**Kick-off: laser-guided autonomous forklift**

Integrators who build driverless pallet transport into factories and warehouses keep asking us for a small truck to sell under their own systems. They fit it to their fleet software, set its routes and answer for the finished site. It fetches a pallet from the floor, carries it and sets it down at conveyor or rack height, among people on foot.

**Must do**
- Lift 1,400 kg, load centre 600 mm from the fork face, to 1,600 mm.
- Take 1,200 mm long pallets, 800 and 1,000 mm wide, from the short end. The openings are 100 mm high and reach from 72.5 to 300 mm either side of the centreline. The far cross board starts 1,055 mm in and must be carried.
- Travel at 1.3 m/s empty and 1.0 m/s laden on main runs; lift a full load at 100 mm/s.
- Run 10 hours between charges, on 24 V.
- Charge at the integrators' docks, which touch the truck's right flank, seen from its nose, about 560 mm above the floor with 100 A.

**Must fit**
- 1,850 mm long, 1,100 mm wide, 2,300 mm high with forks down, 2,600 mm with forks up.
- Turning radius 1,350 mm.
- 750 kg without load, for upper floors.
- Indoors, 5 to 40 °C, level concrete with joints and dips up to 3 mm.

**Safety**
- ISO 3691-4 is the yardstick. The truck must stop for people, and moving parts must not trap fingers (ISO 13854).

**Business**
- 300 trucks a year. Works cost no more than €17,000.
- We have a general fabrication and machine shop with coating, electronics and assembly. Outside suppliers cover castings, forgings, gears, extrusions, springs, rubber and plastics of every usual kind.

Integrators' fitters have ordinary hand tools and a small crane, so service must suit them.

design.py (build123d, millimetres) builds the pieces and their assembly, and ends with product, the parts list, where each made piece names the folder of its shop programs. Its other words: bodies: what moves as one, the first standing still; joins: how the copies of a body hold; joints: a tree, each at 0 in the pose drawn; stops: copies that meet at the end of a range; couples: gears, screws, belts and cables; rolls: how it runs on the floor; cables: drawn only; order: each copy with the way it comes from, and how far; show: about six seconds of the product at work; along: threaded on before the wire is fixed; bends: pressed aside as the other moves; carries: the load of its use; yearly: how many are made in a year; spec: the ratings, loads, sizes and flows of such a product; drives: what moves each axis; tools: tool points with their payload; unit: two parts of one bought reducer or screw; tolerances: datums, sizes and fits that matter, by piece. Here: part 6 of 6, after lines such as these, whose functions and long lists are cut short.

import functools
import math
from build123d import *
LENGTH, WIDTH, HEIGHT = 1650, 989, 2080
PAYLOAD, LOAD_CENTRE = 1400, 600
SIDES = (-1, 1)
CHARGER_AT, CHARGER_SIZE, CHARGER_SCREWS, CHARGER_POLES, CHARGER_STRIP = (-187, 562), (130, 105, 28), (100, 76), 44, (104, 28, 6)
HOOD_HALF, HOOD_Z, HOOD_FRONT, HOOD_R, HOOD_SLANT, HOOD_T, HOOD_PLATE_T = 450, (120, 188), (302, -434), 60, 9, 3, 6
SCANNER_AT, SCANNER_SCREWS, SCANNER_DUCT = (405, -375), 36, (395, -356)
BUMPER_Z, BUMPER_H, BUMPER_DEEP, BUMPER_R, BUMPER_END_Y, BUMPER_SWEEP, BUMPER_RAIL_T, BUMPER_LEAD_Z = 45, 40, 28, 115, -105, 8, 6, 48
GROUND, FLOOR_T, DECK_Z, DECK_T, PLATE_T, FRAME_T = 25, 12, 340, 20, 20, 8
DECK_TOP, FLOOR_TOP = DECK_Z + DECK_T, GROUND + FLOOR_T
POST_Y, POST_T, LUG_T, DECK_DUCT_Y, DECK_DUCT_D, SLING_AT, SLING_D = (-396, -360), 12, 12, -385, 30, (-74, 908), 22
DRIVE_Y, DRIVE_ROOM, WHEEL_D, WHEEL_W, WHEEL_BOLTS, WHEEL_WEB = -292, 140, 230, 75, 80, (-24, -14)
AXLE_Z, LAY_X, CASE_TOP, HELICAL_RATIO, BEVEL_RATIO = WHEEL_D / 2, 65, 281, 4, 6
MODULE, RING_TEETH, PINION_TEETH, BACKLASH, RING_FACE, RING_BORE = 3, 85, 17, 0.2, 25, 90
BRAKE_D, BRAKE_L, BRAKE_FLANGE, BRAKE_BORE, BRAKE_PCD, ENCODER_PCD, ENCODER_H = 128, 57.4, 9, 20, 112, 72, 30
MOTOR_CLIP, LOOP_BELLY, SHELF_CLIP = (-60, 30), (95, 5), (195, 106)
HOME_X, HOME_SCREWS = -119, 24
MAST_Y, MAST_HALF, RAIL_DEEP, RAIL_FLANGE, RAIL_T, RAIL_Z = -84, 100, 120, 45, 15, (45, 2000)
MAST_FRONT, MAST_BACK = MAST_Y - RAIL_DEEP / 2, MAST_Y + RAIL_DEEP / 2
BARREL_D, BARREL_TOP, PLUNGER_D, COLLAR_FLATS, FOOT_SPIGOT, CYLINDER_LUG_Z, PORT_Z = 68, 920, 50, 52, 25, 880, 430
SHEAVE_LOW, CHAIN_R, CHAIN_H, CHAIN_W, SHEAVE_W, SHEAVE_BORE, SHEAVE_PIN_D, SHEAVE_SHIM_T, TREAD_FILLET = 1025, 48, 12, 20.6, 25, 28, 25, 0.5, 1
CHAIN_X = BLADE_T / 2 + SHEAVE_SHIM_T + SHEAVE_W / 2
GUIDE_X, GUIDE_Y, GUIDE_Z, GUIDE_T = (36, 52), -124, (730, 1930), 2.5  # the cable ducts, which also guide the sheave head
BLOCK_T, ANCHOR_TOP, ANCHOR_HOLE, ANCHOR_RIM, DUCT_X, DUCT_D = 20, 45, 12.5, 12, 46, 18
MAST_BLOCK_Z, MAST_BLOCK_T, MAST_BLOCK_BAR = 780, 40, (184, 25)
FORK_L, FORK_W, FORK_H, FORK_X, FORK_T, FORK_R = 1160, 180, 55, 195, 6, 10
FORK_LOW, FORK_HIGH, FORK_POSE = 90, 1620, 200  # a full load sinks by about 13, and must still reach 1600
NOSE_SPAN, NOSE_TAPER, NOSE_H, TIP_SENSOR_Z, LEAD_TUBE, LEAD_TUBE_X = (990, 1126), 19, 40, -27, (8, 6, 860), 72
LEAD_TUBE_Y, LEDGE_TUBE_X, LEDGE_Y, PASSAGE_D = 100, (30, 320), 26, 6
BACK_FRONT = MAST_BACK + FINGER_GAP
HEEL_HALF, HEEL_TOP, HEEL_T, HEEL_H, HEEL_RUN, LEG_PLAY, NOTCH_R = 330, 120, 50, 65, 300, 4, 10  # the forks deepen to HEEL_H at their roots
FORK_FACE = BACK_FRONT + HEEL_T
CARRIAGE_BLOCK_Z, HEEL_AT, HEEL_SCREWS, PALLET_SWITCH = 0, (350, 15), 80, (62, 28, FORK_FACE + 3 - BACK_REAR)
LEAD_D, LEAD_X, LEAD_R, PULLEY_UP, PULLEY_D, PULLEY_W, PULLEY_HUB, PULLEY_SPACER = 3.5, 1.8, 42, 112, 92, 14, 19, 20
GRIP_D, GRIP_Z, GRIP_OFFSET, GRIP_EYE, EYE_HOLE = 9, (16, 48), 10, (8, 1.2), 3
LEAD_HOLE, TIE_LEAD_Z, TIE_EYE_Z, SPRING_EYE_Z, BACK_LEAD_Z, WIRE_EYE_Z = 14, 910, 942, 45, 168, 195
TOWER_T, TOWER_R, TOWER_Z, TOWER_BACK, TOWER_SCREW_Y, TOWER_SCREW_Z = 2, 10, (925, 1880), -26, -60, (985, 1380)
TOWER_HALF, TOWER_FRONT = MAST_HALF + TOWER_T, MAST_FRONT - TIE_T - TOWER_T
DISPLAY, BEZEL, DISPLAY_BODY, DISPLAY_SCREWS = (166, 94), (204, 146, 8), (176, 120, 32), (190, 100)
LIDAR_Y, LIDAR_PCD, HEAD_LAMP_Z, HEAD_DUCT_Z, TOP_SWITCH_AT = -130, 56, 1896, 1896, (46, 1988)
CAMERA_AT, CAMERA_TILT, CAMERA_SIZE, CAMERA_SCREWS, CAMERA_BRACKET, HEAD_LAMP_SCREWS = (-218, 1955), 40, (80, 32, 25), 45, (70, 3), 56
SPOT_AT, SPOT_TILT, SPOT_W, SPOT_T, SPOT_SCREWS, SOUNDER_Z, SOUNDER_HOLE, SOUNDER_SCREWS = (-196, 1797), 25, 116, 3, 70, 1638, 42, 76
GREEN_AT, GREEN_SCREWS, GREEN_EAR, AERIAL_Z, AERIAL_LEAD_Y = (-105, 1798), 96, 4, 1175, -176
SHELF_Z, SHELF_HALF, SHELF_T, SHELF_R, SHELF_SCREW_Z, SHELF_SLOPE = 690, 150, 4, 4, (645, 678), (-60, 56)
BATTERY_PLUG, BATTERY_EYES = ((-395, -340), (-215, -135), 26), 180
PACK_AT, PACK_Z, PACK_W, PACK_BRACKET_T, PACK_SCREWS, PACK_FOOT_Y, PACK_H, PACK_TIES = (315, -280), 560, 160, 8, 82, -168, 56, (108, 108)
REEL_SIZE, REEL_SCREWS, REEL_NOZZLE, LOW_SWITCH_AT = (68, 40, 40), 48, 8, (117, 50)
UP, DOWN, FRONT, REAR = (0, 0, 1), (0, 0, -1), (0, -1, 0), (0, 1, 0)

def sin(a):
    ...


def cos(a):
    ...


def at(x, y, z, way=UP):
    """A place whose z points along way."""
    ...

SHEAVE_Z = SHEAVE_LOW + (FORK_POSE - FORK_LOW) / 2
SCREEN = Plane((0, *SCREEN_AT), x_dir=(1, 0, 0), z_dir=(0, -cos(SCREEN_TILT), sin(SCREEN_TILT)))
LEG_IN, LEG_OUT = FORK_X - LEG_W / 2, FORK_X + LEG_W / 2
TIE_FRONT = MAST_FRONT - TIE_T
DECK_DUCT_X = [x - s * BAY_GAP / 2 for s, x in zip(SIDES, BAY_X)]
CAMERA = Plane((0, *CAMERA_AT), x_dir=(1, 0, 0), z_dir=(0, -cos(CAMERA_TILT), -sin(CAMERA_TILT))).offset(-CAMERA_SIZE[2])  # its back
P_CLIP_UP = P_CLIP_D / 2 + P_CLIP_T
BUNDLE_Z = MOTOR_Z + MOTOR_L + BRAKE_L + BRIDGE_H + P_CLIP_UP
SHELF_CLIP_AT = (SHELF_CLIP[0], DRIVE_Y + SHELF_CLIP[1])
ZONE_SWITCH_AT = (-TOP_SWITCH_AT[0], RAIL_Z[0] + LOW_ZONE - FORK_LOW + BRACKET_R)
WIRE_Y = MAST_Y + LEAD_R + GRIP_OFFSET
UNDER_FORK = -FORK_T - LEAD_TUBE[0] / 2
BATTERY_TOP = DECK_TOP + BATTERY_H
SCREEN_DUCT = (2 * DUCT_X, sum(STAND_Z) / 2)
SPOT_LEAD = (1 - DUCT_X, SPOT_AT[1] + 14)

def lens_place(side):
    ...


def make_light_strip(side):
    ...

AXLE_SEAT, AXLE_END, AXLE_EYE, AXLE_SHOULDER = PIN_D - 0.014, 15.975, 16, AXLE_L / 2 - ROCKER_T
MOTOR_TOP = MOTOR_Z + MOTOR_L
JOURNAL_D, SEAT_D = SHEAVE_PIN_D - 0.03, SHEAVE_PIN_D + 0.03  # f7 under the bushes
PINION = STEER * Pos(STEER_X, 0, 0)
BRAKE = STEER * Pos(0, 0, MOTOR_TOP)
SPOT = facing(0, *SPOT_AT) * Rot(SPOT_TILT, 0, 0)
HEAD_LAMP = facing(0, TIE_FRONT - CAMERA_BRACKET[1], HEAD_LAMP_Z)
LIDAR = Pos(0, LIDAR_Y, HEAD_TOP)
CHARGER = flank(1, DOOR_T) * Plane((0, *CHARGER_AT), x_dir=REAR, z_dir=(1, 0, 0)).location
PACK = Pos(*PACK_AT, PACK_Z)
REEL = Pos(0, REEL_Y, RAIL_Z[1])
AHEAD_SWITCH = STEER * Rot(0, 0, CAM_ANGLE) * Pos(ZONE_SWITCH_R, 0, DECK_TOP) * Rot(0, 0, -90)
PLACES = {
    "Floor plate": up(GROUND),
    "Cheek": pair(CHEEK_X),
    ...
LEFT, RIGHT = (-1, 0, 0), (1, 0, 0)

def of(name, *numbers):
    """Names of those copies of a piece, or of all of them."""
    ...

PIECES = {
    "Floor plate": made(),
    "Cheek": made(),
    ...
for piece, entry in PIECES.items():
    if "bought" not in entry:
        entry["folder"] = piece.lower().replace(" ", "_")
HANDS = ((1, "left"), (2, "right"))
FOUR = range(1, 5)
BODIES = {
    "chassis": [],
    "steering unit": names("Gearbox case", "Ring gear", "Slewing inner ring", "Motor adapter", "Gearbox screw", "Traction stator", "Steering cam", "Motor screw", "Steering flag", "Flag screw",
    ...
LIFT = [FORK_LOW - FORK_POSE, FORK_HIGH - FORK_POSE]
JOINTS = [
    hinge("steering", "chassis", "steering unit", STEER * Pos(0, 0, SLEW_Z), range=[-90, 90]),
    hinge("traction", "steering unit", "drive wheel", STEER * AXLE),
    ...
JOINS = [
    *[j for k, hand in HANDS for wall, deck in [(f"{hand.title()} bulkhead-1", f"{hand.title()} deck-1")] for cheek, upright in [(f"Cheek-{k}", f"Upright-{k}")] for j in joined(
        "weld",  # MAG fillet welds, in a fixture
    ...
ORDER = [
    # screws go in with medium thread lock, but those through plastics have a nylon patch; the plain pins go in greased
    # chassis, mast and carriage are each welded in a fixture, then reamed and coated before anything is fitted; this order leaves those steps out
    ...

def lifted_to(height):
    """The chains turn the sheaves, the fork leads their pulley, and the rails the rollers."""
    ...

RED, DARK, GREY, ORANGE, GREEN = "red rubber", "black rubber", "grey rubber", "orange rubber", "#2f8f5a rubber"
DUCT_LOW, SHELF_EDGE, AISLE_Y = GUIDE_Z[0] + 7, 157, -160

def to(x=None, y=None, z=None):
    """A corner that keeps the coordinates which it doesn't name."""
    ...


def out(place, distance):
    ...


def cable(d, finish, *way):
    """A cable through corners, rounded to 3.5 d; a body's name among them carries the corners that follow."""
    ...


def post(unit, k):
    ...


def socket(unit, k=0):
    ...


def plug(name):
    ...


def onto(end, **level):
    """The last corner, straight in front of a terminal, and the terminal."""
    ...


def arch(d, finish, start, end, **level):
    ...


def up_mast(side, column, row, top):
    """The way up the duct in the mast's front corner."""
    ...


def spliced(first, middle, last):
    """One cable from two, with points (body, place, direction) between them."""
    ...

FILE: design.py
def steering_loop(d, finish, k, start, end):
    """The bundle's lead k: by the corners of start to the shelf's clip, over the steering axis to the motor's clip, and down by those of end."""
    (u, w), (x, y), (belly_x, belly_y) = BUNDLE[k], SHELF_CLIP_AT, LOOP_BELLY
    fixed = cable(d, finish, *start, to(x=x - u, z=SHELF_Z - P_CLIP_UP + w), to(y=y - 6))
    moving = cable(d, finish, "steering unit", (MOTOR_CLIP[0] + 6, DRIVE_Y + MOTOR_CLIP[1] + u, BUNDLE_Z + w), to(x=MOTOR_CLIP[0] - 38 - w), *end)
    return spliced(fixed, [["chassis", [belly_x, DRIVE_Y + belly_y + u, BUNDLE_Z + w], LEFT]], moving)


def motor_core(k):
    (u, w), z = BUNDLE[k], MOTOR_TOP - 36 - 14 * k
    return steering_loop(8, ORANGE, k, (post("Traction drive", k), to(y=-149 + w), to(x=SHELF_CLIP_AT[0] - u, z=570 + 15 * k)), (to(z=z + 50), (-80, DRIVE_Y - 72, z), to(x=-28)))


def chain(x):
    """Leaf chain LH0844, from the mast over the sheave to the carriage."""
    # its links are drawn as one strand
    pin = ANCHOR_TOP - 3
    return {"d": CHAIN_H, "finish": "blackened steel", "through": [
        ["chassis", [x, MAST_Y - CHAIN_R, MAST_BLOCK_Z + MAST_BLOCK_T + pin], UP],
        *[["ram", [x, MAST_Y - CHAIN_R * cos(a), SHEAVE_Z + CHAIN_R * sin(a)], [0, sin(a), cos(a)]] for a in range(0, 181, 45)],
        ["carriage", [x, MAST_Y + CHAIN_R, FORK_POSE + CARRIAGE_BLOCK_Z + BLOCK_T + pin], DOWN]]}


def fork_leads(side, hand):
    """From the board through the first grip, over the pulley, through the second grip and a slack bight to the pallet switch; from there through the heel plate and the fork's tube."""
    x, switch, tube = (side * v for v in (LEAD_X, HEEL_AT[0], FORK_X + LEAD_TUBE_X))
    ledge, (long, wide, _) = FORK_POSE + HEEL_TOP + LEAD_TUBE[0] / 2, PALLET_SWITCH
    fixed, moving = (grip.position.Z + GRIP_Z[1] for grip in PLACES["Lead grip"])
    rising = cable(LEAD_D, DARK, plug(f"{hand} fork"), to(z=TIE_LEAD_Z - 70), to(x=x, z=TIE_LEAD_Z), to(y=MAST_Y - LEAD_R), to(z=fixed))
    wrap = [["ram", [x, MAST_Y - LEAD_R * cos(a), SHEAVE_Z + PULLEY_UP + LEAD_R * sin(a)], [0, sin(a), cos(a)]] for a in range(0, 181, 45)]
    falling = cable(LEAD_D, DARK, "carriage", (x, MAST_Y + LEAD_R, moving), to(z=FORK_POSE + SPRING_EYE_Z - 14), to(x=3 * x, y=BACK_FRONT - 10), to(x=x, z=FORK_POSE + BACK_LEAD_Z),
                    to(y=LEDGE_Y), to(x=side * (LEDGE_TUBE_X[0] - 6), z=ledge), to(x=switch), to(z=FORK_POSE + HEEL_AT[1] + long / 2))
    return [spliced(rising, wrap, falling),
            cable(LEAD_D, DARK, "carriage", (switch - side * wide / 2, LEDGE_Y, FORK_POSE + UNDER_FORK), to(x=side * (LEG_OUT - 12)), to(y=FORK_FACE + 15), to(x=tube, y=LEAD_TUBE_Y - 10),
                  to(y=NOSE_SPAN[0] - 10), (side * FORK_X, NOSE_SPAN[1] - 100, FORK_POSE + TIP_SENSOR_Z), to(y=NOSE_SPAN[1] - 53))]


def down_to_deck(side, z, dx=0, dy=0):
    return to(z=z), (DECK_DUCT_X[side > 0] + dx, DECK_DUCT_Y + dy, z)


def to_scanner(side, start, z, shift):
    return (start, *down_to_deck(side, z, shift, 4), to(z=DECK_Z - 40), to(x=side * 270, y=-348 + shift), to(side * SCANNER_DUCT[0], SCANNER_DUCT[1] + shift), to(z=HOOD_Z[1] - HOOD_PLATE_T))


PLUS, MINUS, SWITCHED, FUSED = post("Traction drive", 4), post("Traction drive", 3), post("Main contactor", 0), post("Main contactor", 1)
PLUG_X, PLUG_Y, PLUG_Z, CROSS_Z = BATTERY_PLUG[0][1], sum(BATTERY_PLUG[1]) / 2, BATTERY_TOP + 13, 798
PUMP = [PACK * Pos(-80, y, PACK_H + 160) for y in (26, 8, -12, -28)]  # plus, minus, CAN and enable on the pack's controller
BUNDLE = [(4.2, -4), (0, 3.3), (-4.2, -4), (7, 4.2), (-7, 4.2)]
POLES = [CHARGER * Pos(4, s * CHARGER_POLES / 2, -10) for s in SIDES]
CONTACTS = [place * at(0, 0, -40, DOWN) for place in PLACES["Contact block"]]
STRIPS = [(lens_place(s) * make_light_strip(s)).closest_points(Vector(s * 300, -290, 800))[0] for s in SIDES]
CABLES = [
    *[chain(s * CHAIN_X) for s in SIDES],
    cable(14, DARK, PACK * Pos(-87, 40, 28), to(x=112), to(y=-205, z=PORT_Z), to(x=0), to(y=MAST_Y - 64)),  # compact hose DN6, 400 bar
    cable(1, "steel", (0, WIRE_Y, RAIL_Z[1] - REEL_SIZE[2] - REEL_NOZZLE), "carriage", to(z=FORK_POSE + WIRE_EYE_Z + 3)),  # the height encoder's wire
    # battery, charging and power
    cable(10, RED, (PLUG_X, PLUG_Y, PLUG_Z), to(x=-270), (-190, -222, CROSS_Z), to(x=200), (300, AISLE_Y, CROSS_Z), *onto(post("Main fuse", 1), y=AISLE_Y)),
    cable(10, DARK, (PLUG_X, PLUG_Y - 16, PLUG_Z), to(x=-275), (-195, -236, CROSS_Z), to(x=252), to(y=-205, z=690), (279, AISLE_Y, 600), *onto(MINUS, y=AISLE_Y)),
    arch(10, RED, post("Main fuse", 0), FUSED, y=AISLE_Y),
    arch(10, RED, SWITCHED, PLUS, y=AISLE_Y),
    cable(10, RED, SWITCHED, to(y=-178), to(z=830), *onto(PUMP[0], z=830)),
    cable(10, DARK, PUMP[1], to(z=845), to(x=300), to(y=-178), to(z=600), *onto(MINUS, y=-178)),
    cable(8, RED, POLES[1], to(y=-178), *onto(post("Charge contactor", 1), y=AISLE_Y)),
    cable(8, DARK, POLES[0], to(y=-182), to(z=450), to(x=279), *onto(MINUS, y=-150)),
    cable(8, RED, post("Charge contactor", 0), to(y=-152), *onto(post("Charge fuse", 0), y=-152)),
    cable(8, RED, post("Charge fuse", 1), to(y=-166), to(x=388, z=480), *onto(FUSED, y=-166)),
    cable(5, RED, SWITCHED, to(y=-145), to(x=340, z=555), to(z=455), *onto(post("Steering fuse", 1), y=-145)),
    cable(5, RED, post("Steering fuse", 0), to(y=-110), to(x=331, z=440), to(z=660), *onto(post("Steering drive", 1), y=-145)),
    arch(5, DARK, MINUS, post("Steering drive", 0), y=-140),
    cable(4, RED, FUSED, to(y=-142), to(x=406, z=560), to(z=455), *onto(post("Control fuse", 1), y=-142)),
    cable(4, RED, post("Control fuse", 0), to(y=-100), to(x=408, z=430), to(z=660), *onto(post("Converter", 1), y=-118)),
    cable(4, RED, post("Control fuse", 0), to(y=-128), *onto(post("Precharge unit", 1), y=-128)),
    cable(4, RED, post("Precharge unit", 0), to(y=-136), to(z=445), to(x=335), to(z=555), *onto(SWITCHED, y=-136)),
    arch(4, DARK, post("Steering drive", 0), post("Converter", 0), y=-125),
    cable(6, GREY, plug("supply"), to(z=812), to(x=160), *onto(socket("Converter"), y=-185)),
    cable(4, GREY, CONTACTS[3], out(CONTACTS[3], 25), to(y=-250), to(x=150), to(z=815), *onto(socket("Converter", 1), y=-195)),  # the left key switches the truck on
    # drive and steering
    *[motor_core(k) for k in range(3)],
    cable(5, GREY, socket("Traction drive", 0), to(y=-130), to(x=174), to(z=765), to(y=-180), *onto(socket("Safety relay", 11), z=765)),
    steering_loop(5, GREY, 3, (socket("Safety relay", 10), to(z=778), to(x=SHELF_CLIP_AT[0] - 7, y=-156)), onto(BRAKE * Pos(-BRAKE_D / 2, 0, BRAKE_L - 14), x=-86)),
    steering_loop(5, GREEN, 4, (socket("Safety relay", 16), to(z=756), to(x=SHELF_CLIP_AT[0] + 7, y=-156)), (to(z=MOTOR_TOP + BRAKE_L + 18), *onto(BRAKE * Pos(-29, 0, BRAKE_L + 18), x=-45))),
    cable(5, GREEN, socket("Safety relay", 15), to(z=748), to(x=231, y=-134), *onto(socket("Traction drive", 1), y=-134)),
    cable(7, ORANGE, socket("Steering drive", 0), to(y=-205), to(x=217, z=715), to(z=570), *onto(PINION * Pos(6, 44, DECK_TOP + 148), y=-212)),
    cable(5, GREEN, socket("Steering drive", 1), to(y=-215), to(x=226, z=715), to(z=590), *onto(PINION * Pos(-6, 44, DECK_TOP + 164), y=-222)),
    # CAN bus and stop circuit
    cable(6, GREY, socket("Controller", 10), to(z=780), to(x=170), *onto(socket("Steering drive", 2), y=-180)),
    arch(6, GREY, socket("Steering drive", 3), socket("Traction drive", 2), y=-134),
    cable(5, GREY, socket("Controller", 4), *up_mast(-1, 2, 2, RAIL_Z[1] - 20), *onto(REEL * Pos(-12, -REEL_SIZE[1] / 2, -20), y=GUIDE_Y - 6)),
    arch(6, GREY, plug("controller"), socket("Controller", 3), z=770),
    cable(5, GREY, socket("Controller", 1), to(z=CROSS_Z), (-200, -250, CROSS_Z), (-280, PLUG_Y - 30, PLUG_Z), to(x=PLUG_X)),
    arch(5, GREY, socket("Controller", 11), PUMP[2], z=815),
    arch(5, GREY, plug("safety relay"), socket("Safety relay", 0), z=785),
    cable(5, GREY, socket("Safety relay", 6), to(z=822), to(x=340), to(z=660), *onto(socket("Main contactor"), y=-142)),
    cable(4, GREY, socket("Safety relay", 9), to(z=790), to(x=165), to(y=-145), to(z=450), *onto(socket("Precharge unit"), y=-110)),
    cable(5, "yellow rubber", socket("Safety relay", 8), to(z=808), to(x=295, y=-146), to(z=660), *onto(socket("Traction drive", 4), y=-146)),
    cable(5, "yellow rubber", socket("Safety relay", 7), to(z=838), to(x=245, y=-140), *onto(socket("Steering drive", 4), y=-140)),
    cable(4, "yellow rubber", socket("Safety relay", 14), to(z=762), to(x=279, y=-152), *onto(socket("Traction drive", 3), y=-152)),  # quick stop
    cable(4, "yellow rubber", socket("Safety relay", 13), to(z=752), to(x=SHELF_EDGE, y=DECK_DUCT_Y), to(z=DECK_TOP + 10), AHEAD_SWITCH * Pos(0, 36, 10), AHEAD_SWITCH * Pos(0, 9, 10)),
    cable(4, "yellow rubber", socket("Safety relay", 12), to(z=752), to(y=MAST_FRONT - 6), to(z=704), to(x=-MAST_HALF - 4), to(z=ZONE_SWITCH_AT[1]), to(y=-182),
          *onto(PLACES["Height zone switch"][0] * Pos(0, 0, 45), y=-182)),
    *[cable(5, "yellow rubber", socket("Safety relay", 1), to(z=832), out(end, 30), end) for end in (CONTACTS[0], *CONTACTS[7:])],
    cable(5, "yellow rubber", socket("Safety relay", 2), *down_to_deck(1, 790, 0, -6), to(z=BUMPER_LEAD_Z), (0, -425, BUMPER_LEAD_Z), to(y=FORK_L - LENGTH + BUMPER_DEEP)),
    *[cable(6, GREEN, *to_scanner(s, socket("Controller", k), 772, 3.2)) for k, s in ((0, -1), (9, 1))],
    *[cable(5, "yellow rubber", *to_scanner(s, socket("Safety relay", k), 782, -3.2)) for k, s in ((3, -1), (5, 1))],
    # body
    *[cable(4, GREY, start, to(z=780), out(CONTACTS[k], 20), CONTACTS[k])
      for start, k in ((socket("Safety relay", 4), 1), (socket("Controller", 2), 5), *[(plug("buttons"), k) for k in (2, 4, 6)])],
    *[cable(4, GREY, plug(f"{hand} light"), to(z=828), to(x=SIDES[k - 1] * 260, y=-290), STRIPS[k - 1]) for k, hand in HANDS],
    cable(4, GREY, plug("home switch"), to(z=725), (-SHELF_EDGE, DRIVE_Y, 725), to(z=DECK_TOP + 10), to(x=HOME_X - 9)),
    cable(4, GREY, plug("lower switch"), to(z=720), to(y=MAST_FRONT - 6), to(x=MAST_HALF + 4), to(z=LOW_SWITCH_AT[1] + 40), (LOW_SWITCH_AT[0], -120, LOW_SWITCH_AT[1]), to(y=BACK_FRONT - 48)),
    cable(4, GREY, plug("charge contactor"), to(z=838), to(x=160), to(x=398, y=-172), to(z=560), *onto(socket("Charge contactor"), y=-136)),
    cable(4, GREY, plug("power pack"), to(z=760), to(y=-268), to(x=170), to(z=805), *onto(PUMP[3], z=805)),
    cable(4, GREY, PACK * Pos(-80, -40, PACK_H + 105), to(y=-365), *onto(PACK * Pos(-30, -85, 46), z=660)),
    arch(6, GREEN, socket("Controller", 8), socket("Radio", 0), z=784),
    *[lead for k, hand in HANDS for lead in fork_leads(SIDES[k - 1], hand)],
    # tower and head
    cable(6, GREEN, socket("Controller", 7), to(z=754), *up_mast(1, 0, 0, SCREEN_DUCT[1] + 7)[1:], to(y=-190), SCREEN.location * Pos(DUCT_X - 5, 0, -DISPLAY_BODY[2])),
    cable(6, GREEN, socket("Controller", 6), *up_mast(1, 2, 2, HEAD_DUCT_Z + 3), to(y=-180), to(x=62, z=CAMERA_AT[1] - 20), *onto(CAMERA.location * Pos(CAMERA_SIZE[0] / 2, 0, 12), x=62)),
    cable(6, GREEN, socket("Controller", 5), *up_mast(1, 0, 2, GUIDE_Z[1] + 18), to(x=0, y=LIDAR_Y), LIDAR),
    cable(4, GREY, plug("upper switch"), *up_mast(1, 1, 1, HEAD_DUCT_Z + 6), to(y=-172), to(y=-184, z=CAMERA_AT[1] - 10), *onto(PLACES["Limit switch"][1] * Pos(0, 0, 45), y=-184)),
    cable(4, GREY, plug("head lamp"), *up_mast(-1, 0, 2, HEAD_DUCT_Z), to(y=-185), HEAD_LAMP * Pos(-20, 0, 28)),
    cable(4, GREY, plug("spot lamp"), *up_mast(-1, 1, 1, SPOT_LEAD[1] + 1), SPOT * Pos(SPOT_LEAD[0], 0, -22)),
    cable(4, GREY, plug("sounder"), *up_mast(-1, 0, 0, SOUNDER_Z - 60), to(y=TIE_FRONT + 5, z=SOUNDER_Z - 30), (-28, TIE_FRONT + 5, SOUNDER_Z)),
    *[cable(4, DARK, plug(f"{hand} green lamp"), *up_mast(s, 3, 1, HEAD_DUCT_Z - 1), to(y=-174), to(x=s * (TOWER_HALF + 3)), to(y=GREEN_AT[0] - 14), to(z=GREEN_AT[1] + 37)) for s, (_, hand) in zip(SIDES, HANDS)],
    *[cable(3, DARK, socket("Radio", k), *up_mast(s, 2, 0, AERIAL_Z), to(y=AERIAL_LEAD_Y), to(x=s * (TOWER_HALF + 3)), to(y=TOWER_SCREW_Y - 10)) for k, s in enumerate(SIDES, 1)],
]

product = {
    "name": "Laser-guided autonomous forklift (pallet stacker)",
    "yearly": 300,
    "pieces": PIECES,
    "bodies": BODIES,
    "joins": JOINS,
    "joints": JOINTS,
    "stops": [{"joint": "lift", "at": LIFT[0], "between": ["Roller bracket-1", "Mast foot-1"]}, {"joint": "lift", "at": LIFT[1], "between": ["Roller bracket-1", "Mast cap-1"]}],
    "couples": [
        {"follows": "layshaft", "drive": "traction", "ratio": BEVEL_RATIO, "between": ["Gearbox layshaft-1", "Gearbox output-1"], "unit": True},
        {"follows": "traction rotor", "drive": "layshaft", "ratio": -HELICAL_RATIO, "between": ["Gearbox input-1", "Gearbox layshaft-1"], "unit": True},
        {"follows": "steering pinion", "drive": "steering", "ratio": -RING_TEETH / PINION_TEETH, "between": ["Steering pinion-1", "Ring gear-1"]},
        {"follows": "ram", "drive": "lift", "ratio": 0.5, "cable": True},  # the ram drives, and the two leaf chains double its travel
    ],
    "bends": [[f"Caster buffer-{k}", f"Adjusting screw-{k}"] for k, _ in HANDS],
    "rolls": {"along": FRONT, "driven_by": "traction",
              "wheels": [["traction", "Drive wheel tyre-1"], *[[f"load roller {k}", f"Load roller tyre-{k}"] for k in FOUR], *[[f"{hand} caster wheel", f"Caster tyre-{k}"] for k, hand in HANDS]]},
    "drives": [
        {"joint": "traction", "by": ["Traction stator-1", "Traction rotor-1"], "rated": 90, "peak": 270, "speed": 750, "brake": True},
        {"joint": "steering", "by": ["Steering motor case-1", "Steering motor output-1"], "rated": 120, "peak": 240, "speed": 60},
        {"joint": "lift", "by": ["Cylinder barrel-1", "Cylinder plunger-1"], "rated": 17000, "peak": 18000, "speed": 170, "brake": True},  # 200 bar less 8% friction; its "brake" is the pack's holding valve
    ],
    "tools": [{"on": "Fork-2", "at": [FORK_X, FORK_FACE + LOAD_CENTRE, FORK_POSE], "payload_kg": PAYLOAD}],
    "carries": [{"on": of("Fork"), "newtons": round(PAYLOAD * 9.81)}],
    "cables": CABLES,
    "tolerances": {  # shafts are drawn at the middle of their bands
        "Sheave": {"general": "ISO 2768-mK", "features": [{"at": [SHEAVE_BORE / 2, 0, 0], "size": "H7"}]},
        "Sheave pin": {"general": "ISO 2768-mK", "features": [{"at": [JOURNAL_D / 2, 0, s * CHAIN_X], "size": "js7", "ra": 0.4} for s in SIDES]},
        "Roller axle": {"general": "ISO 2768-mK", "features": [{"at": [AXLE_SEAT / 2, 0, 0], "size": "js6"}]},
    },
    "order": ORDER,
    "show": [{"move": lifted_to(LIFT[0]), "seconds": 0.6}, {"move": {"traction": -360}, "seconds": 1.2}, {"move": lifted_to(LIFT[1]), "seconds": 2}, {"move": lifted_to(0), "seconds": 1.4},
             {"move": {"steering": 60}, "seconds": 0.6}, {"move": {"steering": -60}, "seconds": 0.8}, {"move": {"steering": 0}, "seconds": 0.5}, {"move": {"traction": 0}, "seconds": 1.2}],
    "spec": {"size": [WIDTH, LENGTH, HEIGHT], "grams": 680000, "volts": 24, "run_hours": 10, "watts": 400},  # mean draw estimated from the battery and its running time
}
